We need a drain pump for our next dishwasher, about 500,000 a year. It pushes into the sump from outside and twists home, and the sump itself is the pump chamber. The mould for the sump exists, so take its sizes as fixed. The mouth is 48.8 mm in bore for the first 8 mm, then comes a chamber 42 mm across, ending 32 mm in from the mouth's end. Three tabs stand round the mouth at 120 degrees, out to 29.5 mm radius, with their inward faces 3 mm from the mouth's end. One locking tooth reaches in to 33.2 mm radius. Behind the mouth's end you have 55 mm of depth and a clear circle of 60 mm radius round the pump's axis. Outside the mouth that circle is also free for 10 mm forward, but for the tabs and the tooth. It hangs on thin plastic, so keep it under 350 g.

It has to clear 4 litres in under a minute over a hose loop 0.8 m up, and start every time. The water is 5 to 75 °C with detergent and food scraps, and up to 1.5 m of it can stand on the pump. Reckon on three one-minute drains a day for ten years. The machine only switches 230 V, 50 Hz on and off, and I don't want more than 35 W drawn. The harness plug comes from below and takes two 6.3 x 0.8 mm tabs (IEC 61210) at 5 mm pitch; allow 40 N on each tab. If something jams the pump with the power on, it must stay safe, and no leak may reach live parts.

The line fits it by hand, and a service engineer should free it with one finger, under 20 N, no tools. Aim for 4 euros a pump, parts and labour. How you make it and who supplies it is up to you.

# The design

**What the sump and the hose loop ask**

The hose loop sets the impeller's speed at its rim. The water standing on the pump sets the thrust: 1.5 m is 14.7 kPa, and over a 48.8 mm bore that is 28 N pushing the pump out. Three drains a day for ten years come to about 180 running hours, so plain bearings are worth considering. The harder problems are dishwater next to 230 V, and a reliable start from a plain switch.

**A wall between the water and the winding**

One layout is a dry motor with a shaft seal in front. When that seal wears, water reaches the winding. I put the rotor in a closed can instead, moulded in one piece with the body, and the winding outside it. A shaft seal still keeps dirt off the front bearing, but no moving seal protects live parts.

The price is a wider magnetic gap. The can wall is 1.1 mm, and the 19 mm magnet clears its drafted inside by about 0.5 to 0.7 mm. From magnet to pole is therefore 11.4 - 9.5 = 1.9 mm.

**A motor that needs only a switch**

A brushless motor with a drive board would start smoothly, but the board works against 4 euros. A shaded-pole motor is cheap but turns only about a fifth of its input into shaft power. I estimate 8 W at the shaft, so it would draw about 40 W, over the limit. A two-pole synchronous motor with a ferrite magnet needs no electronics and runs at 3,000 rpm on 50 Hz.

Its core is a U of 39 sheets of M400-50A, 0.5 mm each, 19.5 mm in all. If the legs ran backward past the can, the 23.4 mm bobbins and 9.2 mm yoke would add to the can's 45.5 mm and make 78 mm, against 55 mm allowed. So the legs hang down, with the coils side by side below the axis. The core weighs about 150 g. A 30 mm stack would add some 80 g and break the mass limit.

Each coil has 1,850 turns of 0.17 mm wire. At a mean turn of 79 mm that is 147 m, or 110 ohms, and 220 ohms for the two in series. A bought 120 °C self-resetting protector lies in the groove between them and should open if the pump is jammed.

Each pole arc steps from 11.4 to 12 mm radius over part of its length. The uneven gap parks the magnet off the field's axis, so there is torque at switch-on.

**Letting the rotor run before it meets the water**

This rotor must reach full speed within half a mains cycle, 10 ms, and it can't do that while pushing water. So the impeller is loose on the shaft. A dog pressed on the shaft turns inside the hub and meets a rubber buffer. The dog takes 45 degrees and the buffer 90, which leaves 225 degrees free from one end of the buffer round to the other.

I size the drive for an estimated 0.22 Nm at a stall. At 4.25 mm mean radius that is 52 N on about 14 mm² of rubber, or 3.7 MPa. A cap welded into the hub's back keeps the impeller on the dog and the grease inside.

**An impeller for both directions**

The motor may start either way, so the nine vanes are straight and radial, and open in front for scraps. At 30.6 mm diameter the tips run at π x 0.0306 x 50 = 4.8 m/s, and v²/2g is 1.18 m of head. A 25 mm impeller would give 0.79 m, less than the hose loop. The vanes leave 5.7 mm to the chamber wall.

**Bearings in a closed can**

Ball bearings would cost more and suffer in the damp. Two acetal bushes carry a hardened 420 stainless shaft of 3.95 mm in 4 mm bores. Each sits in an O-ring, because a press fit in warm PP would loosen, and has a store of grease behind it. The rotor floats 0.7 mm lengthwise between two bought M4 washers.

**Holding on to the sump**

The sump seal is a 43 x 3 O-ring on a 44 mm seat on the front cover. The gap to the bore is 2.4 mm, so the cord is squeezed by 20%. A 20 x 2 O-ring closes the can's mouth round the cover's spigot.

Three lugs on the body hook over the sump's tabs. Their undersides stand 5.2 mm from the flange at the open end and ramp down to 3.2 mm, which draws the pump in during a turn of about 45 degrees. A springy arm 1.3 mm thick carries an undercut barb that drops behind the tooth.

Screws would hold the front cover more firmly, but they cost parts and time. Two moulded hooks, 2.2 mm thick, pass through the flange on the dry side of both seals. Each locks in a small walled room, and a cap welded into the room's back closes it off from the coil box.

**Pieces and processes at 500,000 a year**

- **Body:** injection-moulded 30% glass-filled PP, ordered in its flame-retardant grade. Windows behind the lugs let the steel form their undersides; slides form the plug's pocket and the two upper catches.
- **Covers:** moulded PP, the rear one in a V0 grade. The front cover's mould parts clear of the seal's seat.
- **Hook caps and window plate:** moulded PP in the V0 grade, welded into the body by ultrasound. The steel for the hooks' ledges and the lowest lug's underside comes in from behind, so the body can't be moulded closed there.
- **Impeller, hub cap, dog and bushes:** moulded acetal. The bushes are reamed to size.
- **Buffer:** compression-moulded NBR, with rounded corners and a notch for the impeller's drive rib.
- **Shaft:** cut from wire, nose extruded, knurled, hardened and centreless ground. The dog's knurl sits on a smaller step, so grinding misses it.
- **Rotor:** acetal moulded round shaft and magnet.
- **Core:** stamped and interlocked in the die, which saves welding.
- **Bobbins:** PBT-GF30 V0, moulded round the solder pins and, on the left one, both stamped and tinned brass tabs. Each is wound by itself and then pushed onto its leg.
- **Stator pads:** die-cut from self-adhesive silicone sponge.
- **Bought:** magnet, O-rings, lip seal, washers, protector, pins, wire and grease.

**Assembly, with the front end built on the shaft**

1. Push the wound bobbins onto the core. Solder the link and the protector's leads, bed the protector in heat-conducting silicone and stick on three sponge pads.
2. Fit the front cover with its bush, grease and seals.
3. Put buffer and dog into the impeller, grease them and weld on the cap with its O-ring.
4. Slide a washer and the cover onto the rotor's shaft, press on the impeller unit until the dog seats on the shaft's cone, and add the rear washer.
5. Weld the two hook caps and the window plate into the body and test the welds with air. Grease the can's end, fit the rear bush, and push in the rotor unit until both hooks lock.
6. Slide the stator over the can and snap on the rear cover, which squeezes the pads and holds the core forward.

**Check against the brief**

- **Sump fit:** met in depth and bore. The impeller's nose reaches 27.3 mm in, about 28 mm with all play, of 32 mm. The front cover is wider than the 42 mm chamber only up to 7.6 mm in, or 7.8 mm with its hooks' play, of the mouth's 8 mm. The tabs' width and the tooth's angle aren't given, so the turn and the latch's catch must be checked on the sump's drawing.
- **Room outside the mouth:** met. 45.5 mm deep of 55 mm, 7 mm forward of 10 mm at the lugs, and 53 mm from the axis, of 60 mm, at the coil box's lower corners, which sweep the widest circle as the pump is turned.
- **Mass:** met, about 300 g of 350 g.
- **4 litres a minute over 0.8 m:** to be tested. I estimate 10 to 15 litres a minute at 0.84 to 1 m.
- **35 W:** to be tested; rated 30 W.
- **Starting, ten years' life, and safety when jammed:** to be tested, in water of 5 to 75 °C with detergent and scraps.
- **Tightness under 1.5 m:** to be tested in the same water. Both static seals are squeezed by about a fifth.
- **No leak to live parts:** to be tested. The can wall is unbroken, but water that gets past either seal could reach the coil box through the openings for the cover's hooks or the window behind the lowest lug, so every pump needs a leak test. That won't catch a seal that fails years later, so all three are also closed off from the coil box. Each hook cap is moulded 0.25 mm larger a side than its room and melts into the walls. The plate laps 1.2 mm over the window's edge all round, and a ridge on it, 0.25 mm high, melts into the flange. The model shows all three as welded, without this stock. A test with a seal left out must still show that water running down the outside stays out of the rear cover's seam, its vents behind the coils, its 0.2 mm gap round the can, and the plug.
- **Plug:** tab size and pitch met, 6.3 x 0.8 mm at 5 mm; 40 N on each tab to be tested.
- **Fitting by hand:** no tool is needed; the push against the sump seal is to be tested.
- **Release under 20 N:** to be tested; estimated at 5 to 7 N.
- **500,000 a year:** not shown yet. The processes suit it, as every made piece is moulded, stamped, die-cut or formed from wire, but mould cavities, cycle times and assembly times have to be worked out.
- **4 euros:** not costed; parts and labour must be priced before the moulds are ordered. The motor without electronics, snap fits in place of screws, the interlocked core and plain bushes all serve it. The three welded closures work against it.

The latch is the weakest spot. A thin arm frees easily, but I estimate that it breaks if someone forces the pump back with about 2 Nm, and a hand can give more. Pressed fully in, it strains about 1.5%, which may leave a slight set. The barb then has only 1.3 mm of travel. Before release the body needs a fixed stop behind the barb to take the turning force, a longer arm to lower the strain, and a notch in the flange's edge to give the barb more travel; none of these is in the model yet. The front cover's hooks also depend on friction when the pump is pulled out against its seal, so grease must stay off their barbs. That is no lasting safeguard: the barbs' flat faces and the body's ledges must be undercut, as the latch's barb is.

design.py (build123d, millimetres) builds the pieces and their assembly, and ends with product, the parts list, where each made piece names the folder of its shop programs. Its other words: bodies: what moves as one, the first standing still; joins: how the copies of a body hold; joints: a tree, each at 0 in the pose drawn; stops: copies that meet at the end of a range; cables: drawn only; order: each copy with the way it comes from, and how far; show: about six seconds of the product at work; stands: false if it is held, hung or bolted down; mounted: what a wall, door or bench holds; part_of: the larger machine; in_place: wound, tied or threaded where it sits; limbs: a latch, tab or flap that bends as part of its piece; yearly: how many are made in a year; spec: the ratings, loads, sizes and flows of such a product. Part 1 of 2:

FILE: design.py
"""Bayonet drain pump for a dishwasher: 230 V, 30 W, two-pole synchronous motor, 3000 rpm."""
import math

from build123d import *


# In the pieces z runs along the shaft, from the face of the flange toward the impeller; y is up.
AXIS_HEIGHT = 48
DRAFT, LOW_DRAFT, SHUT_OFF = 0.6, 1, 3  # on deep walls, on low walls, where steel shuts on steel
SLOPE = math.tan(math.radians(DRAFT))

# Flange and bayonet; they mate with the appliance's sump
FLANGE_T, FLANGE_R, FLANGE_TOP = 2, 27.6, 28
RIM_R, RIM_T, RIM_H, RIM_END = 31.7, 1.6, 1.5, 15
LUG_R, LUG_LOW, LUG_HIGH, LUG_T, RAMP_L = 27.2, 5, 7, 1.8, 5.5
LUG_START, LUG_PITCH = 5.5, 120
LUGS = [(29, 46), (21.5, 36.5), (29, 46)]  # degrees to the middle of the ramp and to the open end; the lug at the latch is shorter
WINDOW_R, END_WALL, WINDOW_OVER = 25.3, 2.5, 2.5  # the last two in degrees
LATCH_H, LATCH_T, LATCH_ROOT, LATCH_NECK, LATCH_KNEE = 3.8, 1.3, 172.5, 187, 183
LATCH_START = LUG_START + LUG_PITCH + LUGS[1][1]  # at the open end of its lug
LATCH_TIP = [(31.5, 188.5), (31.6, 190), (34.4, 188), (31.8, 205.5), (30.9, 206), (30.4, 203), (31.4, 193.5), (30, 191)]  # radius, angle; the barb's face is one undercut plane, so that it locks
LATCH_SWING = 9  # until its tip meets the flange; that frees a sump tooth that reaches in to radius 33.2
GUSSET_ANGLES, GUSSET_H, GUSSET_T = (6.6, 57, 122, 167), 7, 1.3  # behind the ends of the two upper lugs

# Front cover; the sump's bore of 48.8 squeezes the seal onto the cover's skirt
SEAL_SEAT, SEAL_BORE, SEAL_CORD, DISH_R, DISH_T, SEAL_GROOVE_W = 44, 43, 3, 24, 1.3, 4  # the ring is stretched onto its seat
LIP_BACK = DISH_T + SEAL_GROOVE_W
FACE_R, FACE_Z, STEP_R, STEP_Z, LIP_R, LIP_Z, COVER_T = 19.5, 11.5, 22.4, 7.6, 23.7, 6.4, 1.8
RECESS_R, RECESS_Z, RECESS_T = 8.7, 4.7, 1.5
GATES, GATE_R, GATE_ANGLE, GATE_PIP_R, SEAM_W, SEAM_DEPTH = 3, 14, 25.5, 0.6, 0.4, 0.15
GATE_RINGS = [(2, 0.15), (1.4, 0.5)]  # radius, depth
HOOK_X, HOOK_T, HOOK_W, HOOK_Z, BARB_H, BARB_L = 20.3, 2.2, 10, -5.5, 0.8, 2  # two hooks, on the dry side of both seals
SNAP_PLAY = 0.2  # behind every catch
HOOK_ROOM_IN, HOOK_ROOM_OUT, HOOK_ROOM_WALL = HOOK_X - HOOK_T - BARB_H - 0.5, HOOK_X + BARB_H + 0.15, 1.3  # each hook locks in a room of its own
CLOSURE_T, CLOSURE_OVER = 1, 1.2  # the caps behind these rooms, and the plate behind the lowest lug's window
SPIGOT_R, MOUTH_R, MOUTH_T, MOUTH_Z, MOUTH_TOP, GROOVE_W = 10.3, 11.9, 1.3, 4, 7.5, 2.8
CAN_RING_BORE, CAN_RING_CORD = 20, 2

# Coil box
BOX_X, BOX_T, PANEL_X, WING_T, WING_TOP = 23, 1.3, 16, 1.4, -20
CHANNEL_Y, CHANNEL_W, CHANNEL_X, CHANNEL_T = -29.5, 9, 21.6, 1.25
CATCHES_Y = (CHANNEL_Y, -12)  # the upper pair, behind the flange
SHROUD_X, SHROUD_TOP, SHROUD_Z, SHROUD_T = -10.3, -32.5, 5, 1.2
BOX_RIM, CATCH_Z, CATCH_W, CATCH_L, CATCH_H = -13, -9, 4, 3, 0.8
BACK_Z, BACK_T, LOOP_TOP, RIB_T = -38.2, 1.2, -6.3, 1.1  # rear cover
VENTS, VENT_L, VENT_W, VENT_PITCH = 5, 11, 1.5, 4
LOOP_Z, LOOP_W, LOOP_L = CATCH_Z + SNAP_PLAY, CATCH_W + 0.6, CATCH_L + 0.5
POLE_RIB_Y, YOKE_RIB_X, YOKE_RIB_L, CORE_RIB_T, POLE_KEY_T = 6, 6, 5, 1.4, 1.6
PAD_L, PAD_W, PAD_T, POLE_PAD_X = 14, 9, 9, 15.7  # one pad behind the yoke and one behind each pole
CRUSH, CAN_RIB_ANGLES = 0.04, (-50, 0, 130, 180)  # crush ribs on the can and in the bobbins stand so far into the core
EJECTOR_MARKS = [(20.5, 21.2, LUG_HIGH, 3), (28.9, 5.9, LUG_LOW, 3), (-27.3, 11, LUG_HIGH, 3), (-2.5, -29.4, LUG_LOW, 3), (12.5, 23.5, 0, 3), (0.5, -38, 0, 5), (-18.5, -43.5, SHROUD_Z, 5)]  # x, y, z, diameter

# Stator
SHEET, SHEETS, STACK_FRONT, STACK_PLAY = 0.5, 39, -11, 0.6  # the die stacks to height, within half a sheet
LEG_X, LEG_W, POLE_TOP, YOKE_TOP, YOKE_W = 10.25, 9.5, 11.5, -37, 9.2
POLE_R, POLE_RELIEF, POLE_STEP = 11.4, 12, 10  # the stepped gap parks the magnet off the field's axis
STACK = SHEET * SHEETS
STACK_MID, STACK_BACK = STACK_FRONT - STACK / 2, STACK_FRONT - STACK
YOKE_Y = YOKE_TOP - YOKE_W / 2
LOCK_X, LOCK_Y, LOCK_D, LOCK_H, LOCK_GRIP = 11.5, 8.5, 2, 0.25, 0.02  # half-sheared pegs lock each sheet into the next
LOCKS = [(x, y) for x in (-LOCK_X, LOCK_X) for y in (YOKE_Y, LOCK_Y)]
# Two bobbins, each wound by itself and then pushed onto its leg
COIL_Y, COIL_L, COIL_BUILD, CHEEK_T, CHEEK_OVER = -23.4, 21, 3.7, 1.2, 0.3
TUBE_PLAY, TUBE_WALL, TUBE_R, TUBE_RIB_L = 0.1, 1.2, 1.5, 17
TUBE_W, TUBE_D = LEG_W + 2 * (TUBE_PLAY + TUBE_WALL), STACK + 2 * (STACK_PLAY + TUBE_WALL)
CHEEK_X, CHEEK_Z = TUBE_W / 2 + COIL_BUILD + CHEEK_OVER, TUBE_D / 2 + COIL_BUILD + CHEEK_OVER
COIL_LOW, COIL_HIGH = COIL_Y - COIL_L / 2, COIL_Y + COIL_L / 2
START_Z, FINISH_X, WIRE_SLOT = -13, 8.5, 1  # slots in the lower cheek lead the wire in under the layers, and out
PINS_X, PIN_Z, PIN_D, PIN_L, POST_W = (-6, 6, 14.5), -7, 1, 6, 3  # left finish, right finish, right start
PROTECTOR_W, PROTECTOR_T, PROTECTOR_L, PROTECTOR_Z = 6.6, 3.1, 20, -5.2  # in the groove between the coils
# Tabs 6.3 x 0.8 (IEC 61210) at 5 pitch, moulded into a block on the left bobbin, for a two-pole RAST 5 plug from below
TAB_W, TAB_T, TAB_L, TAB_PITCH, TAB_Y, TAB_Z, DETENT_D, DETENT_AT = 6.3, 0.8, 7.8, 5, -37.5, -1.8, 1.7, 4.5
STEM_W, STEM_L, ANCHOR_W, ANCHOR_H, SHOULDER_H, EAR_L = 3.4, 1.4, 4.8, 1.2, 1.2, 2.4
SOCKET_X, SOCKET_W, SOCKET_BACK, SOCKET_TOP = -16.6, 2 * TAB_PITCH + 0.3, -7.3, TAB_Y - SHOULDER_H
CODING_X, CODING_W, CODING_H, BLADE_SLOT = (-3.5, -1.25, 3.5), 1, 1, 1.6  # the gap between the ribs takes the plug's coding rib
BLOCK_W, BLOCK_D, BLOCK_H, BLOCK_GRIP, BLOCK_PLAY = 8.2, 8.4, 2.6, 0.8, 0.15  # grooves in the shroud take the plug's force off the bobbin
TONGUE_W = 2 * (SOCKET_X + LEG_X + CHEEK_X)
TABS_X = (SOCKET_X - TAB_PITCH / 2, SOCKET_X + TAB_PITCH / 2)

# Rotor and bearings
BORE, SHAFT_D, SHAFT_FRONT, SHAFT_BACK = 4, 3.95, 25, -42.5
SHOULDER_Z, LEAD_IN, KNURL_D, TIP_D = 8.9, 25, 3.3, 3  # the knurl lies below the seals' lips, and a cone leads them onto the journal
MAGNET_D, MAGNET_BORE, MAGNET_L, KEY_W, KEY_SPAN = 19, 6.5, 24, 2, 8.5
DISC_D, DISC_T, NOSE_D, ROTOR_L = 17, 1.5, 8, 29
WASHER_D, WASHER_BORE, WASHER_T, FLOAT = 9, 4.3, 0.8, 0.7
BUSH_D, BUSH_L, BUSH_FLANGE_D, BUSH_FLANGE_T, BUSH_SEAT, BOSS_R = 6.2, 4.5, 10.5, 1.2, 6.5, 5.6
BUSH_RING_BORE, BUSH_RING_CORD, POCKET_D, POCKET_L = 6, 1.5, 8.6, 2.1  # an O-ring grips each bush, and lets it align
BUSH_OFFSET = ROTOR_L / 2 + WASHER_T + FLOAT / 2 + BUSH_FLANGE_T
FRONT_SEAT, REAR_SEAT = STACK_MID + BUSH_OFFSET, STACK_MID - BUSH_OFFSET
LIP_SEAL_D, LIP_SEAL_W, LIP_SEAL_GRIP = 8, 2, 0.15  # its rim and lip stand so far into seat and shaft
GREASE_L, FEED_DEPTH = 1.9, 0.3  # a store of grease behind each bush, and the channels that feed it in
CAN_R, CAN_T, CAN_END_T, TAIL_Z = 10, 1.1, 1.3, -45.5

# Impeller
VANES, VANE_R, VANE_T, VANE_ANGLE = 9, 15.3, 1.8, 2
VANE_BACK, VANE_TIP_Z, VANE_RAKE = 15, 19, 30
HUB_R, HUB_TOP, HUB_GATE_R, WAIST_Z, SKIRT_R, SKIRT_T = 4.5, 27.3, 1.4, 22, 7.9, 0.8
# Start coupling inside the hub
CUP_R, CUP_BACK, CHAMBER_R, CHAMBER_TOP, NECK_R, NECK_TOP, HUB_PLAY = 6.8, 7.2, 5.6, 16, 3.25, 20.5, 0.16
CAP_T, CAP_PLUG, CAP_RING_CORD, CAP_GROOVE_D = 0.9, 1.3, 1, 5.45
WELD_STOCK, WELD_DEPTH = 0.25, 0.6  # the cap's shear joint: so much a side melts, over that depth
CHAMBER_BACK = CUP_BACK + CAP_PLUG
DOG_R, DOG_BORE, DOG_PLAY, DOG_ARC, BUFFER_ARC, DRIVE_RIB_ARC, DRIVE_RIB_H = 3, KNURL_D - 0.08, 0.2, 45, 90, 20, 6
FREE_TRAVEL = 360 - DOG_ARC - BUFFER_ARC

BASE = (Align.CENTER, Align.CENTER, Align.MIN)


def polar(r, angle):
    return r * math.cos(math.radians(angle)), r * math.sin(math.radians(angle))


def level(z):
    return Plane.XY.offset(z)


def can_r(z):
    """Inside radius of the drafted rotor can."""
    return CAN_R + (z - STACK_BACK) * SLOPE


def outline(points, plane=Plane.XZ, rounds=()):
    """A face through the points; rounds are (corner number, radius)."""
    with BuildSketch(plane) as face:
        with BuildLine():
            Polyline(points, close=True)
        make_face()
        for corner, radius in rounds:
            fillet(face.vertices().sort_by_distance(points[corner])[0], radius)
    return face.sketch


def patch(x0, x1, y0, y1, z=0):
    x0, x1 = sorted((x0, x1))
    return outline([(x0, y0), (x1, y0), (x1, y1), (x0, y1)], level(z))


def sector(inner, outer, start, end, z=0):
    with BuildSketch(level(z)) as face:
        with BuildLine():
            a, b = CenterArc((0, 0), outer, start, end - start), CenterArc((0, 0), inner, start, end - start)
            Line(a @ 0, b @ 0)
            Line(a @ 1, b @ 1)
        make_face()
    return face.sketch


def box_outline(inset, z, corner=0.6):
    """The D of coil box and rear cover."""
    x = BOX_X - inset
    with BuildSketch(level(z)) as face:
        with BuildLine():
            Polyline((-x, 0), (-x, inset - AXIS_HEIGHT), (x, inset - AXIS_HEIGHT), (x, 0))
            CenterArc((0, 0), x, 0, 180)
        make_face()
        fillet(face.vertices().group_by(Axis.Y)[0], corner)
    return face.sketch


def drawn(face, to, taper=DRAFT, axis=Axis.Z):
    """The face carried along the axis to that coordinate, narrowing by the taper."""
    start = face.face().center()
    run = to - start.dot(axis.direction)
    way = axis.direction * math.copysign(1, run)
    with BuildPart() as solid:
        extrude(face, abs(run), dir=way)
        if taper:
            draft(solid.faces().filter_by(lambda f: abs(f.normal_at().dot(way)) < 0.5), Plane(start, z_dir=way), taper)
    return solid.part


def shelf(x, z, width, depth, y):
    """A rectangle about x and z, at that y."""
    with BuildSketch(Plane.XZ.offset(-y)) as face:
        with Locations((x, z)):
            Rectangle(width, depth)
    return face.sketch


def crush_rib(height, length):
    """A pointed rib along +z, its crest on the axis and facing +x, with a lead-in at its end."""
    with BuildPart() as rib:
        with BuildSketch():
            with Locations((-height, 0)):
                RegularPolygon(height, 4)
        extrude(amount=length)
        extrude(rib.faces().sort_by(Axis.Z)[-1], 2 * height, taper=18)
    return rib.part


def ramped(face, angle, drop, taper):
    """A sector drawn up to a lug's stepped roof, whose ramp lies at the angle, or to drop below it."""
    low, high = LUG_LOW - drop, LUG_HIGH - drop
    roof = [(-25, -5), (25, -5), (25, high), (RAMP_L / 2, high), (-RAMP_L / 2, low), (-25, low)]
    with BuildPart() as solid:
        add(drawn(face, LUG_HIGH + 1, taper))
        extrude(outline(roof, Plane.YZ.rotated((0, 0, angle)), [(3, 2), (4, 2)]), 40, dir=polar(1, angle), mode=Mode.INTERSECT)
    return solid.part


def lug(k):
    start, (ramp, end) = LUG_START + k * LUG_PITCH, LUGS[k]
    with BuildPart() as part:
        with BuildSketch(mode=Mode.PRIVATE) as plan:
            add(sector(LUG_R, RIM_R + 0.1, start, start + end))
            fillet(plan.vertices(), 0.7)
        add(ramped(plan.sketch, start + ramp, 0, LOW_DRAFT))
        roof = part.faces().filter_by(lambda f: f.normal_at().Z > 0.5)
        walls = part.faces().filter_by(lambda f: abs(f.normal_at().Z) < 0.5)
        fillet([e for e in roof.edges() if e in walls.edges()], 0.4)
    return part.part


def window_plan(k, over=0):
    """Plan of the window behind a lug, grown by over."""
    start, turn = LUG_START + k * LUG_PITCH, math.degrees(over / WINDOW_R)
    return sector(WINDOW_R - over, RIM_R - RIM_T - 0.1 + over, start + END_WALL - turn, start + LUGS[k][1] + WINDOW_OVER + turn, -FLANGE_T)


def lug_window(k):
    """The room for a sump tab under a lug, open to the back."""
    return ramped(window_plan(k), LUG_START + k * LUG_PITCH + LUGS[k][0], LUG_T, SHUT_OFF)


def latch_outline():
    start = LATCH_START - 1
    with BuildSketch(level(-FLANGE_T)) as face:
        with BuildLine():
            outer = CenterArc((0, 0), RIM_R, start, LATCH_NECK - start)
            inner = CenterArc((0, 0), RIM_R - LATCH_T, start, LATCH_KNEE - start)
            Polyline(outer @ 1, *[polar(*p) for p in LATCH_TIP], inner @ 1)
            Line(outer @ 0, inner @ 0)
        make_face()
        fillet([face.vertices().sort_by_distance(polar(*p))[0] for p in LATCH_TIP[2:]], 0.3)
    return face.sketch


def channel(side, y=CHANNEL_Y, wall=0, z=CATCH_Z):
    """Plan of a side channel of the coil box, grown by wall."""
    return patch(side * (CHANNEL_X - wall), side * (BOX_X + 2), y - CHANNEL_W / 2 - wall, y + CHANNEL_W / 2 + wall, z)


def block_room():
    """Plan of the room for the left bobbin's tab block, with a groove on either side."""
    rib, groove, neck = BLOCK_W / 2 - BLOCK_GRIP, BLOCK_W / 2 + BLOCK_PLAY, TONGUE_W / 2 + BLOCK_PLAY
    low, high = TAB_Y - BLOCK_PLAY, TAB_Y + BLOCK_H + BLOCK_PLAY
    side = [(rib, SOCKET_TOP - 0.4), (rib, low), (groove, low), (groove, high), (neck, high), (neck, SHROUD_TOP - SHROUD_T)]
    return outline([(SOCKET_X + x, y) for x, y in side] + [(SOCKET_X - x, y) for x, y in side[::-1]], level(-FLANGE_T))


def plug_room(mouth=-AXIS_HEIGHT - 1):
    """The plug's pocket, open downward, with coding ribs along its front."""
    front = SHROUD_Z - SHROUD_T
    with BuildPart() as room:
        with BuildSketch(Plane.XZ.offset(-SOCKET_TOP), mode=Mode.PRIVATE) as plan:
            with Locations((SOCKET_X, (front + SOCKET_BACK) / 2)):
                Rectangle(SOCKET_W - 0.2, front - SOCKET_BACK - 0.2)
            with Locations([(SOCKET_X + x, front) for x in CODING_X]):
                Rectangle(CODING_W + 0.2, 2 * CODING_H, mode=Mode.SUBTRACT)
        add(drawn(plan.sketch, mouth, -DRAFT, Axis.Y))
    return room.part


def pole_ribs(span, t, z):
    """Plans of the ribs between which the laminations' poles lie, in body and rear cover."""
    return [patch(s * (CAN_R - 3), s * BOX_X, y - t / 2, y + t / 2, z) & box_outline(0.8, z) for s in (-1, 1) for y in (-span, span)]


def yoke_ribs(span, t, z):
    return [patch(x - t / 2, x + t / 2, 1 - AXIS_HEIGHT, 1 - AXIS_HEIGHT + YOKE_RIB_L, z) for x in (-span, span)]

def hook_room(side, z, inset=0):
    """Plan of the room in which a hook of the front cover locks."""
    half = HOOK_W / 2 + 0.3 - inset
    return patch(side * (HOOK_ROOM_IN + inset), side * (HOOK_ROOM_OUT - inset), -half, half, z)

def make_body():
    back, inside = -FLANGE_T, BOX_X - BOX_T
    with BuildPart() as body:
        # coil box: walls, wings, and the walls of the side channels
        with BuildPart():
            add(drawn(box_outline(0, back), BOX_RIM))
            with BuildSketch(level(back), mode=Mode.PRIVATE) as room:
                add(box_outline(BOX_T, 0))
                add([channel(side, y, CHANNEL_T, 0) for side in (-1, 1) for y in CATCHES_Y], mode=Mode.SUBTRACT)
            add(drawn(room.sketch, BOX_RIM, -DRAFT), mode=Mode.SUBTRACT)
            for side in (-1, 1):
                add(drawn(patch(side * (PANEL_X - WING_T), side * (BOX_X - 0.5), 0.5 - AXIS_HEIGHT, WING_TOP, back), back - WING_T, 0))
        # flange with the panel in front of the coils
        with BuildSketch(level(back), mode=Mode.PRIVATE) as flange:
            edge, slot = RIM_R + 0.2, (RIM_R - LATCH_T + 0.2 - FLANGE_R) / 2
            add(sector(inside, edge, LUG_START - 0.2, LATCH_START + 0.2))
            add(sector(inside, RIM_R - LATCH_T / 2, LATCH_START, LATCH_ROOT))  # this web ends inside the latch's arm, so that its root has no notch
            add(sector(inside, edge, 180, 360) & patch(-BOX_X, BOX_X, -edge, 0))
            add(patch(-edge, edge, FLANGE_TOP, edge), mode=Mode.SUBTRACT)
            Circle(FLANGE_R)
            with Locations(polar(FLANGE_R + slot, LATCH_ROOT)):
                Circle(slot, mode=Mode.SUBTRACT)
            add(patch(-PANEL_X, PANEL_X, -AXIS_HEIGHT, 0))
        add(drawn(flange.sketch, 0, LOW_DRAFT))
        fillet(body.edges().group_by(Axis.Z)[-1].filter_by(lambda e: e.center().Y < -RIM_R - 1), 0.6)
        revolve(outline([(0, back), (inside - 0.2, back), (inside - 0.4, 0), (0, 0)]), Axis.Z, mode=Mode.SUBTRACT)
        with BuildSketch():  # low rim between the lugs
            Circle(RIM_R)
            Circle(RIM_R - RIM_T, mode=Mode.SUBTRACT)
            add(patch(0.1 - BOX_X, BOX_X - 0.1, -RIM_R, FLANGE_TOP - 0.1), mode=Mode.INTERSECT)
            add(patch(-RIM_END, RIM_END, 0, RIM_R), mode=Mode.SUBTRACT)
        extrude(amount=RIM_H, taper=LOW_DRAFT)
        add([drawn(latch_outline(), LATCH_H, LOW_DRAFT), *[lug(k) for k in range(3)]])
        add([lug_window(k) for k in range(3)], mode=Mode.SUBTRACT)
        with BuildPart(mode=Mode.PRIVATE) as gusset:
            add(drawn(patch(BOX_X - 0.5, RIM_R - 0.2, -GUSSET_T / 2, GUSSET_T / 2, back), BOX_RIM))
            split(bisect_by=Plane((RIM_R, 0, back - 0.4), z_dir=(GUSSET_H, 0, BOX_X - RIM_R)), keep=Keep.BOTTOM)
        add([gusset.part.rotate(Axis.Z, angle) for angle in GUSSET_ANGLES])
        # raised dish behind the sump seal
        floor, end, ledge, seat, pocket = TAIL_Z + CAN_END_T, REAR_SEAT - CAN_END_T, REAR_SEAT - POCKET_L, BUSH_SEAT / 2, POCKET_D / 2
        revolve(outline([
            (0, TAIL_Z), (seat + CAN_END_T - 0.1, TAIL_Z), (seat + CAN_END_T, ledge - CAN_END_T), (BOSS_R - 0.05, ledge - CAN_END_T), (BOSS_R, end),
            (can_r(end) + CAN_T, end), (can_r(0) + CAN_T, 0), (DISH_R, 0), (DISH_R, DISH_T),
            (MOUTH_R + MOUTH_T + 0.1, DISH_T), (MOUTH_R + MOUTH_T, MOUTH_TOP), (MOUTH_R + 0.4, MOUTH_TOP), (MOUTH_R, MOUTH_TOP - 0.8), (MOUTH_R, MOUTH_Z),
            (can_r(MOUTH_Z), MOUTH_Z), (can_r(REAR_SEAT), REAR_SEAT), (pocket + 0.3, REAR_SEAT), (pocket, REAR_SEAT - 0.5), (pocket, ledge), (seat, ledge), (seat - 0.05, floor), (0, floor)],
            rounds=[(1, 1), (3, 0.5), (4, 0.6), (5, 1), (9, 0.5), (14, 0.4), (15, 0.4)]), Axis.Z)
        # ribs that carry the laminations, keys between the pole tips, and crush ribs that centre the poles
        add([drawn(rib, STACK_FRONT) for rib in pole_ribs(POLE_RIB_Y, CORE_RIB_T, 0) + yoke_ribs(YOKE_RIB_X, CORE_RIB_T, back)])
        gap = LEG_X - LEG_W / 2
        add([drawn(patch(s * gap, s * (gap - POLE_KEY_T), *sorted((t * (CAN_R - 0.4), t * POLE_TOP))), STACK_BACK - 1) for s in (-1, 1) for t in (-1, 1)])
        rib = Location((POLE_R + CRUSH, 0, 0), (180, 0, 0)) * crush_rib(0.6, -STACK_BACK - 2)
        add([rib.rotate(Axis.Z, angle) for angle in CAN_RIB_ANGLES])
        revolve(outline([(0, REAR_SEAT + 1), (can_r(REAR_SEAT + 1), REAR_SEAT + 1), (can_r(1), 1), (0, 1)]), Axis.Z, mode=Mode.SUBTRACT)
        # windows and ledges for the front cover's hooks, in rooms walled off from the coils
        for side in (-1, 1):
            add(drawn(patch(side * (HOOK_ROOM_IN - HOOK_ROOM_WALL), side * BOX_X, -POLE_RIB_Y - 0.6, POLE_RIB_Y + 0.6) & box_outline(0.9, 0), BOX_RIM))
            add(drawn(patch(side * HOOK_X, side * (HOOK_X - HOOK_T - BARB_H - 0.3), -HOOK_W / 2 - 0.15, HOOK_W / 2 + 0.15, DISH_T), HOOK_Z, -DRAFT), mode=Mode.SUBTRACT)
            add(drawn(hook_room(side, HOOK_Z + SNAP_PLAY), BOX_RIM, -DRAFT), mode=Mode.SUBTRACT)
        # plug shroud
        with BuildPart() as shroud:
            corners = [(-BOX_X, -AXIS_HEIGHT), (SHROUD_X, -AXIS_HEIGHT), (SHROUD_X, SHROUD_TOP), (-BOX_X, SHROUD_TOP)]
            add(drawn(outline(corners, level(back), [(k, 0.6) for k in range(4)]), SHROUD_Z))
            fillet(shroud.edges().group_by(Axis.Z)[-1], 0.4)
        # socket: the blades come in through slots in its back wall, under whose ends the plug's noses latch
        add(drawn(patch(0.5 - BOX_X, SHROUD_X + 0.1, 0.5 - AXIS_HEIGHT, SOCKET_TOP - 0.8, back), SOCKET_BACK - SHROUD_T))
        add([plug_room(), drawn(block_room(), SHROUD_Z - SHROUD_T), drawn(block_room(), BOX_RIM, -DRAFT)], mode=Mode.SUBTRACT)
        for x in TABS_X:
            add(drawn(patch(x - BLADE_SLOT / 2, x + BLADE_SLOT / 2, BOX_T - AXIS_HEIGHT, SOCKET_TOP, back), BOX_RIM, -DRAFT), mode=Mode.SUBTRACT)
        # side channels
        wedge = [(CHANNEL_X - 0.3, CATCH_Z), (CHANNEL_X + CATCH_H, CATCH_Z), (CHANNEL_X + CATCH_H, CATCH_Z - 0.5), (CHANNEL_X - 0.3, CATCH_Z - CATCH_L)]
        for side in (-1, 1):
            add([drawn(channel(side), z, -DRAFT) for z in (SHROUD_Z + 1, BOX_RIM)], mode=Mode.SUBTRACT)
            add(drawn(channel(side, CATCHES_Y[1], z=back), BOX_RIM, -DRAFT), mode=Mode.SUBTRACT)
            for y in CATCHES_Y:
                extrude(outline([(side * x, z) for x, z in wedge], Plane.XZ.offset(-y)), CATCH_W / 2, both=True)
        # marks of the ejector pins
        for x, y, z, d in EJECTOR_MARKS:
            with Locations((x, y, z)):
                Cylinder(d / 2, 0.2, mode=Mode.SUBTRACT)
    return body.part


def make_hook_cap():
    """Welded into the back of a hook's room, it keeps a leak from the coils; drawn as welded, and its mould adds WELD_STOCK a side over WELD_DEPTH"""
    grown = (HOOK_Z + SNAP_PLAY - BOX_RIM) * SLOPE  # the room's draft
    with BuildPart() as cap:
        add(drawn(hook_room(1, BOX_RIM, 0.1), BOX_RIM + 1.5, 0))
        add(drawn(hook_room(1, BOX_RIM, -grown), BOX_RIM + WELD_DEPTH))
        add(drawn(patch(HOOK_ROOM_IN - 0.9, HOOK_X - 0.1, -POLE_RIB_Y - 0.2, POLE_RIB_Y + 0.2, BOX_RIM), BOX_RIM - CLOSURE_T, 0))  # its lip stops on the room's walls
    return cap.part


def make_window_plate():
    """Closes the lowest lug's window off from the coils; drawn as welded, and its mould adds a ridge round the window, 0.4 wide and WELD_STOCK high"""
    with BuildPart() as plate:
        add(drawn(window_plan(2, CLOSURE_OVER), -FLANGE_T - CLOSURE_T, 0))
    return plate.part


def make_front_cover():
    under, shoulder, step, nose = FACE_Z - COVER_T, MOUTH_Z + GROOVE_W, STEP_Z - COVER_T, 0.5
    skirt, seat, pocket = SEAL_SEAT / 2, BUSH_SEAT / 2, POCKET_D / 2
    floor, ledge, seal = RECESS_Z - RECESS_T, FRONT_SEAT + POCKET_L, RECESS_Z - LIP_SEAL_W
    with BuildPart() as cover:
        revolve(outline([
            (RECESS_R - 0.1, RECESS_Z), (RECESS_R, FACE_Z), (FACE_R, FACE_Z), (FACE_R + 0.3, STEP_Z), (STEP_R, STEP_Z), (STEP_R + 0.1, LIP_Z), (LIP_R, LIP_Z), (LIP_R, LIP_BACK),
            (skirt + 0.05, LIP_BACK), (skirt, DISH_T), (skirt - COVER_T, DISH_T), (skirt - COVER_T - 0.1, step), (FACE_R - 1.4, step), (FACE_R - 1.6, under),
            (MOUTH_R - 0.2, under), (MOUTH_R - 0.3, shoulder), (SPIGOT_R + 0.02, shoulder), (SPIGOT_R - 0.04, nose + 0.8), (SPIGOT_R - 0.4, nose), (RECESS_R + 0.1, nose), (RECESS_R, floor),
            (BOSS_R + 0.1, floor), (BOSS_R, FRONT_SEAT), (pocket + 0.3, FRONT_SEAT), (pocket, FRONT_SEAT + 0.5), (pocket, ledge), (seat, ledge), (seat - 0.05, seal),
            (LIP_SEAL_D / 2, seal), (LIP_SEAL_D / 2, RECESS_Z - 0.5), (LIP_SEAL_D / 2 + 0.3, RECESS_Z)],
            rounds=[(0, 0.4), (1, 0.4), (2, 0.9), (3, 0.3), (4, 0.5), (6, 0.4), (13, 0.5), (14, 0.5), (20, 0.5), (21, 0.5)]), Axis.Z)
        # hooks
        barb = [(HOOK_X - 0.5, HOOK_Z), (HOOK_X + BARB_H, HOOK_Z), (HOOK_X + BARB_H, HOOK_Z - 0.3), (HOOK_X - 0.5, HOOK_Z - BARB_L)]
        for side in (-1, 1):
            add(drawn(patch(side * (HOOK_X - HOOK_T), side * HOOK_X, -HOOK_W / 2, HOOK_W / 2, step), HOOK_Z - BARB_L))
            extrude(outline([(side * x, z) for x, z in barb]), HOOK_W / 2 - 0.3, both=True)
        # three sunk gates, and the seams half way between them
        for radius, depth in GATE_RINGS:
            with BuildSketch(level(FACE_Z)):
                with PolarLocations(GATE_R, GATES, GATE_ANGLE):
                    Circle(radius)
                    Circle(GATE_PIP_R, mode=Mode.SUBTRACT)
            extrude(amount=-depth, mode=Mode.SUBTRACT)
        for inner, outer, z in ((RECESS_R, FACE_R, FACE_Z), (FACE_R + 0.7, LIP_R, STEP_Z)):
            with BuildSketch(level(z)):
                with PolarLocations((inner + outer) / 2, GATES, GATE_ANGLE + 180 / GATES):
                    Rectangle(outer - inner, SEAM_W)
            extrude(amount=-SEAM_DEPTH, mode=Mode.SUBTRACT)
    return cover.part


def make_impeller():
    with BuildPart() as vane:
        add(drawn(patch(HUB_R - 0.5, VANE_R, -VANE_T / 2, VANE_T / 2, VANE_BACK), HUB_TOP))
        split(bisect_by=Plane((VANE_R, 0, VANE_TIP_Z), z_dir=Vector(0, 0, 1).rotate(Axis.Y, VANE_RAKE)), keep=Keep.BOTTOM)
        fillet(vane.edges().filter_by(Axis.Y).sort_by_distance((VANE_R, 0, VANE_TIP_Z))[0], 1.2)
        fillet(vane.edges().filter_by(lambda e: abs(e.center().Y) > 0.5 and e.center().Z > VANE_BACK + 0.1 and e.center().X > HUB_R), 0.55)
    with BuildPart() as impeller:
        with BuildSketch(Plane.XZ) as hub:
            with BuildLine():
                waist, skirt, floor = (HUB_R + 0.2, WAIST_Z), (SKIRT_R, VANE_BACK + SKIRT_T), SHAFT_FRONT + DOG_PLAY  # pressed home, the floor meets the shaft's tip
                bore = (TIP_D + HUB_PLAY) / 2
                Polyline(skirt, (SKIRT_R, VANE_BACK), (CUP_R + 0.1, VANE_BACK), (CUP_R, CUP_BACK), (CHAMBER_R, CUP_BACK), (CHAMBER_R, CHAMBER_BACK), (CHAMBER_R - 0.1, CHAMBER_TOP),
                         (NECK_R, CHAMBER_TOP), (NECK_R, NECK_TOP), (bore + 0.3, NECK_TOP), (bore, NECK_TOP + 0.5), (bore, floor), (0, floor), (0, HUB_TOP), (HUB_R, HUB_TOP), waist)
                TangentArc(waist, skirt, tangent=Vector(waist) - Vector(HUB_R, HUB_TOP))
            make_face()
            fillet(hub.vertices().sort_by_distance((HUB_R, HUB_TOP))[0], 0.8)
        revolve(axis=Axis.Z)
        with BuildPart():
            with PolarLocations(0, VANES, VANE_ANGLE):
                add(vane.part)
            Cylinder(CHAMBER_R + 0.3, CHAMBER_TOP + 0.2, align=BASE, mode=Mode.SUBTRACT)
        add(drawn(sector(NECK_R + 0.1, CHAMBER_R + 0.2, 180 - DRIVE_RIB_ARC / 2, 180 + DRIVE_RIB_ARC / 2, CHAMBER_TOP), CHAMBER_TOP - DRIVE_RIB_H))  # drive rib
        with BuildSketch(level(HUB_TOP)):  # sunk gate
            Circle(HUB_GATE_R)
            Circle(HUB_GATE_R / 2, mode=Mode.SUBTRACT)
        extrude(amount=-0.3, mode=Mode.SUBTRACT)
    return impeller.part


def make_hub_cap():
    """Welded into the hub, it keeps the impeller on the shaft and the grease in; drawn as moulded, with the stock that the weld melts"""
    bore, groove, plug = (SHAFT_D + HUB_PLAY) / 2, CAP_PLUG - 1.3 * CAP_RING_CORD, CHAMBER_R + WELD_STOCK
    with BuildPart() as cap:
        revolve(outline([(bore, -CAP_T + 0.3), (bore + 0.3, -CAP_T), (CUP_R, -CAP_T), (CUP_R, 0), (plug, 0), (plug, WELD_DEPTH), (CHAMBER_R - 0.4, CAP_PLUG),
                         (CAP_GROOVE_D / 2, CAP_PLUG), (CAP_GROOVE_D / 2, groove), (bore, groove)]), Axis.Z)
    return cap.part


def cone_z(d):
    """Where the shaft's lead-in has that diameter."""
    return SHOULDER_Z + (SHAFT_D - d) / 2 / math.tan(math.radians(LEAD_IN))


def make_dog():
    """Lets the rotor come up to speed before it meets the buffer and takes the impeller along; it seats on the shaft's cone"""
    back, front, lug_top = CHAMBER_BACK + DOG_PLAY, NECK_TOP - DOG_PLAY, CHAMBER_TOP - 2 * DOG_PLAY
    with BuildPart() as dog:
        revolve(outline([(BORE / 2 + 0.1, back), (DOG_R, back), (DOG_R - 0.1, front), (DOG_BORE / 2, front), (DOG_BORE / 2, cone_z(DOG_BORE)), (SHAFT_D / 2, SHOULDER_Z)]), Axis.Z)
        root, tip = polar(DOG_R - 0.5, DOG_ARC / 2), polar(CHAMBER_R - 0.35, DOG_ARC / 2)  # the lug's flat tip leaves room for the gate's mark
        add(drawn(outline([(root[0], -root[1]), (tip[0], -tip[1]), tip, root], level(back)), lug_top))
    return dog.part


def make_buffer():
    height = CHAMBER_TOP - CHAMBER_BACK - 0.1
    with BuildPart() as buffer:
        with BuildSketch() as plan:
            add(sector(NECK_R, CHAMBER_R - 0.1, 180 - BUFFER_ARC / 2, 180 + BUFFER_ARC / 2))
            fillet(plan.vertices(), 0.5)
        extrude(amount=-height)
        extrude(sector(DOG_R, CUP_R, 180 - DRIVE_RIB_ARC / 2, 180 + DRIVE_RIB_ARC / 2), DRIVE_RIB_H, dir=(0, 0, -1), mode=Mode.SUBTRACT)
    return buffer.part


def shaft_profile(journal=SHAFT_D):
    r, knurl, tip, end = journal / 2, KNURL_D / 2, TIP_D / 2, NECK_TOP - DOG_PLAY
    return [(0, SHAFT_BACK), (r - 0.4, SHAFT_BACK), (r, SHAFT_BACK + 0.4), (r, cone_z(journal)), (knurl, cone_z(KNURL_D)), (knurl, end - 0.3), (tip, end),
            (tip, SHAFT_FRONT - 0.4), (tip - 0.4, SHAFT_FRONT), (0, SHAFT_FRONT)]


def make_shaft():
    """The knurl under the rotor moulding is ground flush; the dog's is left standing, its teeth 0.1 proud, and cuts into the dog."""
    with BuildPart() as shaft:
        revolve(outline(shaft_profile()), Axis.Z)
    return shaft.part


def make_magnet():
    with BuildPart() as magnet:
        with BuildSketch():
            Circle(MAGNET_D / 2)
            Circle(MAGNET_BORE / 2, mode=Mode.SUBTRACT)
            Rectangle(KEY_W, KEY_SPAN, mode=Mode.SUBTRACT)
        extrude(amount=MAGNET_L / 2, both=True)
    return magnet.part


def make_rotor_moulding():
    end, bore = MAGNET_L / 2, SHAFT_D / 2
    with BuildPart() as moulding:
        revolve(outline([(bore, 0), (MAGNET_BORE / 2, 0), (MAGNET_BORE / 2, end), (DISC_D / 2, end), (DISC_D / 2 - 0.05, end + DISC_T),
                         (NOSE_D / 2 + 0.2, end + DISC_T), (NOSE_D / 2, ROTOR_L / 2), (bore, ROTOR_L / 2)]), Axis.Z)
        with BuildSketch():
            Rectangle(KEY_W, KEY_SPAN)
            Circle(bore + 0.5, mode=Mode.SUBTRACT)
        extrude(amount=end)
        mirror(about=Plane.XY)
    return moulding.part


def make_bush(bore=BORE):
    outer = BUSH_D / 2
    with BuildPart() as bush:
        revolve(outline([(bore / 2 + 0.3, -BUSH_FLANGE_T), (BUSH_FLANGE_D / 2, -BUSH_FLANGE_T), (BUSH_FLANGE_D / 2, 0), (outer, 0), (outer, BUSH_L - 0.6), (outer - 0.3, BUSH_L),
                         (bore / 2 + 0.3, BUSH_L), (bore / 2, BUSH_L - 0.3), (bore / 2, 0.3 - BUSH_FLANGE_T)]), Axis.Z)
        with Locations((0, 0, -BUSH_FLANGE_T)):  # channels along the bore and slits across the thrust face carry the grease
            Box(BORE + 2 * FEED_DEPTH, 0.8, BUSH_FLANGE_T + BUSH_L, align=BASE, mode=Mode.SUBTRACT)
            Box(2 * BUSH_FLANGE_D, 1, 0.6, mode=Mode.SUBTRACT)
    return bush.part


def make_grease():
    """The dose in the pocket behind a bush, drawn as a ring"""
    with BuildPart() as grease:
        Cylinder(BUSH_SEAT / 2 - 0.05, GREASE_L, align=BASE)
        Hole(BORE / 2 + 0.1)
    return grease.part


def make_lamination():
    """Electrical steel, insulated on both faces"""
    outer, inner = LEG_X + LEG_W / 2, LEG_X - LEG_W / 2
    with BuildPart() as sheet:
        with BuildSketch() as plan:
            add(outline([(-outer, YOKE_TOP - YOKE_W), (outer, YOKE_TOP - YOKE_W), (outer, POLE_TOP), (-outer, POLE_TOP)], Plane.XY, [(0, 3), (1, 3), (2, 4), (3, 4)]))
            add(patch(-inner, inner, YOKE_TOP, POLE_TOP), mode=Mode.SUBTRACT)
            Circle(POLE_R, mode=Mode.SUBTRACT)
            for turn in (0, 180):
                add(sector(CAN_R, POLE_RELIEF, turn + POLE_STEP, turn + 90), mode=Mode.SUBTRACT)
            fillet(plan.vertices().filter_by(lambda v: abs(abs(v.X) - inner) < 0.01), 0.35)
            fillet(plan.vertices().filter_by(lambda v: abs(abs(v.Y) - polar(POLE_R, POLE_STEP)[1]) < 0.2), 0.25)
        extrude(amount=SHEET)
        with Locations(LOCKS):
            Cylinder(LOCK_D / 2, SHEET + LOCK_H, align=BASE)
            Cylinder((LOCK_D - LOCK_GRIP) / 2, LOCK_H, align=BASE, mode=Mode.SUBTRACT)
    return sheet.part

def bobbin_holes(side):
    """For the core's leg and the wire; z counts from the middle of the stack."""
    x, top = side * LEG_X, COIL_HIGH + CHEEK_T
    with BuildPart() as holes:
        add(drawn(shelf(x, 0, LEG_W + 2 * TUBE_PLAY, STACK + 2 * STACK_PLAY, top), TAB_Y, -DRAFT, Axis.Y))
        edge, face, rib = LEG_W / 2 - CRUSH, STACK / 2 - CRUSH, crush_rib(1, TUBE_RIB_L)
        for s in (-1, 1):
            for t in (-1, 1):
                with Locations(Plane.XZ.offset(-top) * Location((x + s * edge, t * STACK / 3), 90 + s * 90), Plane.XZ.offset(-top) * Location((x + s * LEG_W / 3, t * face), -t * 90)):
                    add(rib, mode=Mode.SUBTRACT)
        start = shelf(x + side * (TUBE_W / 2 + CHEEK_X + 0.5) / 2, START_Z - STACK_MID, CHEEK_X + 0.5 - TUBE_W / 2, WIRE_SLOT, TAB_Y)
        add([drawn(slot, COIL_LOW, 0, Axis.Y) for slot in (start, shelf(side * FINISH_X, CHEEK_Z, WIRE_SLOT, 2, TAB_Y))])
    return holes.part


def tab_place(x):
    return Location((x, TAB_Y, TAB_Z - STACK_MID), (0, 90, 0))


def pin_place(x):
    return Location((x, TAB_Y + BLOCK_H, PIN_Z - STACK_MID), (90, 0, 0))


def inserts(side):
    """The tabs and pins that a bobbin is moulded round."""
    return [make_tab().moved(tab_place(x)) for x in TABS_X if x * side > 0] + [make_pin().moved(pin_place(x)) for x in PINS_X if x * side > 0]


def bobbin(side):
    """Cheeks, the tube, which stands on the yoke and keeps the winding off it, and a post for each pin."""
    x, back = side * LEG_X, TUBE_D / 2 - 0.6
    with BuildPart() as part:
        for y in (COIL_LOW - CHEEK_T, COIL_HIGH):
            add(drawn(patch(x - CHEEK_X, x + CHEEK_X, y, y + CHEEK_T), CHEEK_Z))
        fillet(part.edges().filter_by(Axis.Y).group_by(Axis.Z)[-1], 2)
        with BuildPart() as tube:
            add(drawn(patch(x - TUBE_W / 2, x + TUBE_W / 2, COIL_LOW - 0.5, COIL_HIGH + 0.5), TUBE_D / 2))
            fillet(tube.edges().filter_by(Axis.Y).group_by(Axis.Z)[-1], TUBE_R)
        mirror(about=Plane.XY)
        with BuildSketch(Plane.XZ.offset(-YOKE_TOP)):
            with Locations((x, 0)):
                RectangleRounded(TUBE_W, TUBE_D, TUBE_R)
        extrude(amount=YOKE_TOP - TAB_Y - BLOCK_H)
        add([drawn(shelf(pin, (back + CHEEK_Z) / 2, POST_W, CHEEK_Z - back, TAB_Y), TAB_Y + BLOCK_H, 0, Axis.Y) for pin in PINS_X if pin * side > 0])
        if side < 0:
            front = TAB_Z - STACK_MID + BLOCK_D / 2
            add(drawn(patch(SOCKET_X - TONGUE_W / 2, SOCKET_X + TONGUE_W / 2, COIL_LOW - CHEEK_T - 0.3, COIL_LOW), front))
            add(drawn(shelf(SOCKET_X, (back + front) / 2, BLOCK_W, front - back, TAB_Y), TAB_Y + BLOCK_H, 0, Axis.Y))
        add([bobbin_holes(side), *inserts(side)], mode=Mode.SUBTRACT)
    return part.part


def make_left_bobbin():
    return bobbin(-1)


def make_right_bobbin():
    return bobbin(1)


def make_pin():
    with BuildPart() as pin:
        Cylinder(PIN_D / 2, PIN_L, align=BASE)
        chamfer(pin.edges().filter_by(GeomType.CIRCLE), 0.2)
    return pin.part


def make_coil():
    """1850 turns wound on the bobbin, drawn as one ring"""
    with BuildPart() as coil:
        with BuildSketch(Plane.XZ):
            RectangleRounded(TUBE_W + 2 * COIL_BUILD, TUBE_D + 2 * COIL_BUILD, TUBE_R + COIL_BUILD)
            RectangleRounded(TUBE_W, TUBE_D, TUBE_R, mode=Mode.SUBTRACT)
        extrude(amount=COIL_L / 2, both=True)
    return coil.part


def make_tab():
    blade, stem, anchor, tip, top = TAB_W / 2, STEM_W / 2, ANCHOR_W / 2, -SHOULDER_H - TAB_L, STEM_L + ANCHOR_H
    with BuildPart() as tab:
        with BuildSketch():
            add(outline([(blade - 1, tip), (blade, tip + 1), (blade, -SHOULDER_H), (blade + EAR_L, -SHOULDER_H), (blade + EAR_L, 0), (stem, 0), (stem, STEM_L), (-stem, STEM_L), (-stem, 0),
                         (-blade, 0), (-blade, tip + 1), (1 - blade, tip)], Plane.XY, [(k, 0.4) for k in (0, 1, 2, 3, 4, 9, 10, 11)]))
            add(outline([(-anchor, STEM_L), (anchor, STEM_L), (anchor, top), (-anchor, top)], Plane.XY, [(k, 0.4) for k in range(4)]))
            with Locations((0, tip + DETENT_AT)):
                Circle(DETENT_D / 2, mode=Mode.SUBTRACT)
        extrude(amount=TAB_T / 2, both=True)
    return tab.part


def make_rear_cover():
    inset, floor = (-FLANGE_T - BOX_RIM) * SLOPE, BACK_Z + BACK_T
    with BuildPart() as cover:
        add(drawn(box_outline(inset, BOX_RIM, BACK_T + 0.4), BACK_Z))
        fillet(cover.edges().group_by(Axis.Z)[0], BACK_T)
        add(drawn(box_outline(inset + BACK_T, BOX_RIM), floor), mode=Mode.SUBTRACT)
        beside_pad = PAD_L / 2 + 1  # ribs on either side of each pad stop the stator in a knock
        add([drawn(rib, STACK_BACK - STACK_PLAY) for rib in pole_ribs(beside_pad, RIB_T, floor) + yoke_ribs(beside_pad, RIB_T, floor)])
        with BuildSketch(level(BACK_Z)):  # vents behind the coils
            with Locations((0, COIL_Y)):
                with GridLocations(2 * LEG_X, VENT_PITCH, 2, VENTS):
                    SlotOverall(VENT_L, VENT_W)
        extrude(amount=BACK_T, mode=Mode.SUBTRACT)
        with Locations((0, 0, BACK_Z)):  # pilot on the can, and room for it between the ribs
            Cylinder(can_r(floor) + CAN_T + 0.2, BACK_T, align=BASE, mode=Mode.SUBTRACT)
        with Locations((0, 0, floor)):
            Cone(POLE_RELIEF, POLE_RELIEF + 0.2, STACK_BACK - floor, align=BASE, mode=Mode.SUBTRACT)
        # four loops that snap over the catches
        outer, half = BOX_X - inset, CHANNEL_W / 2 - 0.2
        for side in (-1, 1):
            for y in CATCHES_Y:
                add(drawn(patch(side * (outer - BACK_T), side * outer, y - half, y + half, BOX_RIM), LOOP_TOP))
                with Locations((side * outer, y, LOOP_Z)):
                    Box(3 * BACK_T, LOOP_W, LOOP_L, align=(Align.CENTER, Align.CENTER, Align.MAX), mode=Mode.SUBTRACT)
    return cover.part


def make_pad():
    """Presses the stator onto the body's ribs, so that it doesn't hum; drawn at its free thickness"""
    with BuildPart() as pad:
        Box(PAD_L, PAD_W, PAD_T, align=BASE)
    return pad.part


def make_protector():
    with BuildPart() as protector:
        with BuildSketch(Plane.XZ):
            SlotOverall(PROTECTOR_W, PROTECTOR_T)
        extrude(amount=PROTECTOR_L / 2, both=True)
    return protector.part


def make_o_ring(bore, cord):
    with BuildPart() as ring:
        Torus((bore + cord) / 2, cord / 2)
    return ring.part


def make_washer():
    with BuildPart() as washer:
        Cylinder(WASHER_D / 2, WASHER_T, align=BASE)
        Hole(WASHER_BORE / 2)
    return washer.part


def make_lip_seal():
    outer, lip = LIP_SEAL_D / 2 + LIP_SEAL_GRIP, SHAFT_D / 2 - LIP_SEAL_GRIP
    with BuildPart() as seal:
        revolve(outline([(lip + 0.4, 0), (outer, 0), (outer, LIP_SEAL_W), (outer - 0.7, LIP_SEAL_W), (outer - 0.7, 0.7), (lip + 0.8, 0.7),
                         (lip + 0.5, LIP_SEAL_W - 0.2), (lip, LIP_SEAL_W - 0.2), (lip, LIP_SEAL_W - 0.6)]), Axis.Z)
    return seal.part


def place(x=0, y=0, z=0, turn=(0, 0, 0)):
    return Location((0, 0, AXIS_HEIGHT), (90, 0, 0)) * Location((x, y, z), turn)


def point(x, y, z):
    return [x, -z, AXIS_HEIGHT + y]


if __name__ == "__main__":
    bush, bush_ring, washer = make_bush(), make_o_ring(BUSH_RING_BORE, BUSH_RING_CORD), make_washer()
    hook_cap = make_hook_cap()
    lamination, coil, tab, pin, pad, grease = make_lamination(), make_coil(), make_tab(), make_pin(), make_pad(), make_grease()
    assembly = Compound(children=[
        place() * make_body(),  # Body-1
        place() * hook_cap,  # Hook cap-1
        place(turn=(0, 0, 180)) * hook_cap,  # Hook cap-2
        place() * make_window_plate(),  # Window plate-1
        place() * make_front_cover(),  # Front cover-1
        place(z=DISH_T + SEAL_GROOVE_W / 2) * make_o_ring(SEAL_SEAT, SEAL_CORD),  # Sump seal-1
        place(z=MOUTH_Z + GROOVE_W / 2) * make_o_ring(CAN_RING_BORE, CAN_RING_CORD),  # Can O-ring-1
        place(z=RECESS_Z - LIP_SEAL_W) * make_lip_seal(),  # Shaft seal-1
        place(z=FRONT_SEAT) * bush,  # Bush-1
        place(z=REAR_SEAT, turn=(180, 0, 0)) * bush,  # Bush-2
        place(z=FRONT_SEAT + POCKET_L / 2) * bush_ring,  # Bush O-ring-1
        place(z=REAR_SEAT - POCKET_L / 2) * bush_ring,  # Bush O-ring-2
        place(z=FRONT_SEAT + BUSH_L + 0.1) * grease,  # Bearing grease-1
        place(z=REAR_SEAT - BUSH_L - 0.1 - GREASE_L) * grease,  # Bearing grease-2
        place() * make_shaft(),  # Shaft-1
        place(z=STACK_MID) * make_magnet(),  # Magnet-1
        place(z=STACK_MID) * make_rotor_moulding(),  # Rotor moulding-1
        place(z=STACK_MID + ROTOR_L / 2) * washer,  # Thrust washer-1
        place(z=STACK_MID - ROTOR_L / 2 - WASHER_T) * washer,  # Thrust washer-2
        place() * make_dog(),  # Drive dog-1
        place() * make_impeller(),  # Impeller-1
        place(z=CHAMBER_TOP) * make_buffer(),  # Buffer-1
        place(z=CUP_BACK) * make_hub_cap(),  # Hub cap-1
        place(z=CUP_BACK + CAP_PLUG / 2) * make_o_ring(BORE, CAP_RING_CORD),  # Hub O-ring-1
        *[place(z=STACK_BACK + k * SHEET) * lamination for k in range(SHEETS)],  # Lamination
        place(z=STACK_MID) * make_left_bobbin(),  # Left bobbin-1
        place(z=STACK_MID) * make_right_bobbin(),  # Right bobbin-1
        *[place(x, COIL_Y, STACK_MID) * coil for x in (-LEG_X, LEG_X)],  # Coil
        *[place(z=STACK_MID) * tab_place(x) * tab for x in TABS_X],  # Terminal tab
        *[place(z=STACK_MID) * pin_place(x) * pin for x in PINS_X],  # Solder pin
        place(0, COIL_Y, PROTECTOR_Z) * make_protector(),  # Thermal protector-1
        *[place(x, y, BACK_Z + 0.1, (0, 0, turn)) * pad for x, y, turn in ((0, YOKE_Y, 0), (-POLE_PAD_X, 0, 90), (POLE_PAD_X, 0, 90))],  # Stator pad
        place() * make_rear_cover(),  # Rear cover-1
    ])

FRONT, REAR, ABOVE, BELOW = [0, -1, 0], [0, 1, 0], [0, 0, 1], [0, 0, -1]
PROTECTOR_END, COIL_FRONT, START_X = COIL_Y - PROTECTOR_L / 2, STACK_MID + TUBE_D / 2 + COIL_BUILD, LEG_X + TUBE_W / 2 + 0.4
EAR_Y, EAR_Z, WRAP_Y = TAB_Y - SHOULDER_H / 2, TAB_Z - TAB_W / 2 - EAR_L, TAB_Y - 1
LATCH_AT = polar(RIM_R - LATCH_T / 2, LATCH_ROOT + 1)


def lead(d, finish, *stations):
    """A wire through (x, y, z, direction) stations."""
    return {"d": d, "finish": finish, "through": [["frame", point(x, y, z), [u, -w, v]] for x, y, z, (u, v, w) in stations]}


def put(name, way, travel):
    return {"put": [name], "from": way, "travel": travel}


product = {
    "name": "Dishwasher drain pump",
    "yearly": 500000,
    "part_of": "dishwasher",
    "stands": False,
    "mounted": ["Body-1"],
    "pieces": {
        "Body": {"folder": "body", "material": "PP-GF30", "finish": "#e6f0ee plastic"},  # its flame-retardant grade
        "Front cover": {"folder": "front_cover", "material": "PP", "finish": "#d6dcd8 plastic"},
        "Rear cover": {"folder": "rear_cover", "material": "PP V0", "finish": "dark grey plastic"},
        "Hook cap": {"folder": "hook_cap", "material": "PP V0", "finish": "dark grey plastic"},
        "Window plate": {"folder": "window_plate", "material": "PP V0", "finish": "dark grey plastic"},
        "Impeller": {"folder": "impeller", "material": "acetal (POM)", "finish": "#e2e6e6 plastic"},
        "Hub cap": {"folder": "hub_cap", "material": "acetal (POM)", "finish": "#e2e6e6 plastic"},
        "Drive dog": {"folder": "drive_dog", "material": "acetal (POM)", "finish": "white plastic"},
        "Buffer": {"folder": "buffer", "material": "rubber NBR", "finish": "black rubber"},
        "Shaft": {"folder": "shaft", "material": "stainless steel 420", "finish": "stainless steel"},
        "Rotor moulding": {"folder": "rotor_moulding", "material": "acetal (POM)", "finish": "white plastic"},
        "Bush": {"folder": "bush", "material": "acetal (POM)", "finish": "black plastic"},
        "Lamination": {"folder": "lamination", "material": "electrical steel M400-50A", "finish": "blackened steel"},
        "Left bobbin": {"folder": "left_bobbin", "material": "PBT-GF30 V0", "finish": "white plastic"},
        "Right bobbin": {"folder": "right_bobbin", "material": "PBT-GF30 V0", "finish": "white plastic"},
        "Terminal tab": {"folder": "terminal_tab", "material": "brass C260", "finish": "tin"},
        "Stator pad": {"folder": "stator_pad", "material": "foam", "finish": "dark grey rubber"},  # firm self-adhesive silicone sponge
        "Coil": {"bought": "enamelled copper winding wire 0.17 mm class F, 1850 turns, 110 ohm", "material": "copper", "finish": "copper", "grams": 29},
        "Solder pin": {"bought": f"knurled solder pin {PIN_D} x {PIN_L}, tinned brass", "material": "brass C260", "finish": "tin", "grams": 0.04},
        "Bearing grease": {"bought": "waterproof silicone grease", "material": "grease", "finish": "white plastic", "grams": 0.04},
        "Magnet": {"bought": "ferrite ring magnet 19 x 6.5 x 24 with two keyways, two poles across the diameter", "material": "ferrite", "finish": "dark grey", "grams": 29},
        "Thermal protector": {"bought": "bimetal thermal protector 250 V 2 A 120 C, self-resetting, sleeved", "finish": "black plastic", "grams": 2},
        "Sump seal": {"bought": f"ORING {SEAL_BORE}x{SEAL_CORD}", "material": "rubber EPDM", "finish": "black rubber"},
        "Can O-ring": {"bought": f"ORING {CAN_RING_BORE}x{CAN_RING_CORD}", "material": "rubber EPDM", "finish": "black rubber"},
        "Bush O-ring": {"bought": f"ORING {BUSH_RING_BORE}x{BUSH_RING_CORD}", "material": "rubber EPDM", "finish": "black rubber"},
        "Hub O-ring": {"bought": f"ORING {BORE}x{CAP_RING_CORD}", "material": "rubber NBR", "finish": "black rubber"},
        "Shaft seal": {"bought": f"lip seal {BORE} x {LIP_SEAL_D} x {LIP_SEAL_W} NBR", "material": "rubber NBR", "finish": "black rubber", "grams": 0.2},
        "Thrust washer": {"bought": "ISO7089 M4", "material": "stainless steel 304", "finish": "stainless steel"},
    },
    "bodies": {
        "frame": ["Body-1"],
        "rotor": ["Shaft-1", "Magnet-1", "Rotor moulding-1", "Thrust washer-1", "Thrust washer-2", "Drive dog-1"],  # the washers lie loose on the shaft
        "impeller": ["Impeller-1", "Buffer-1", "Hub cap-1", "Hub O-ring-1"],
    },
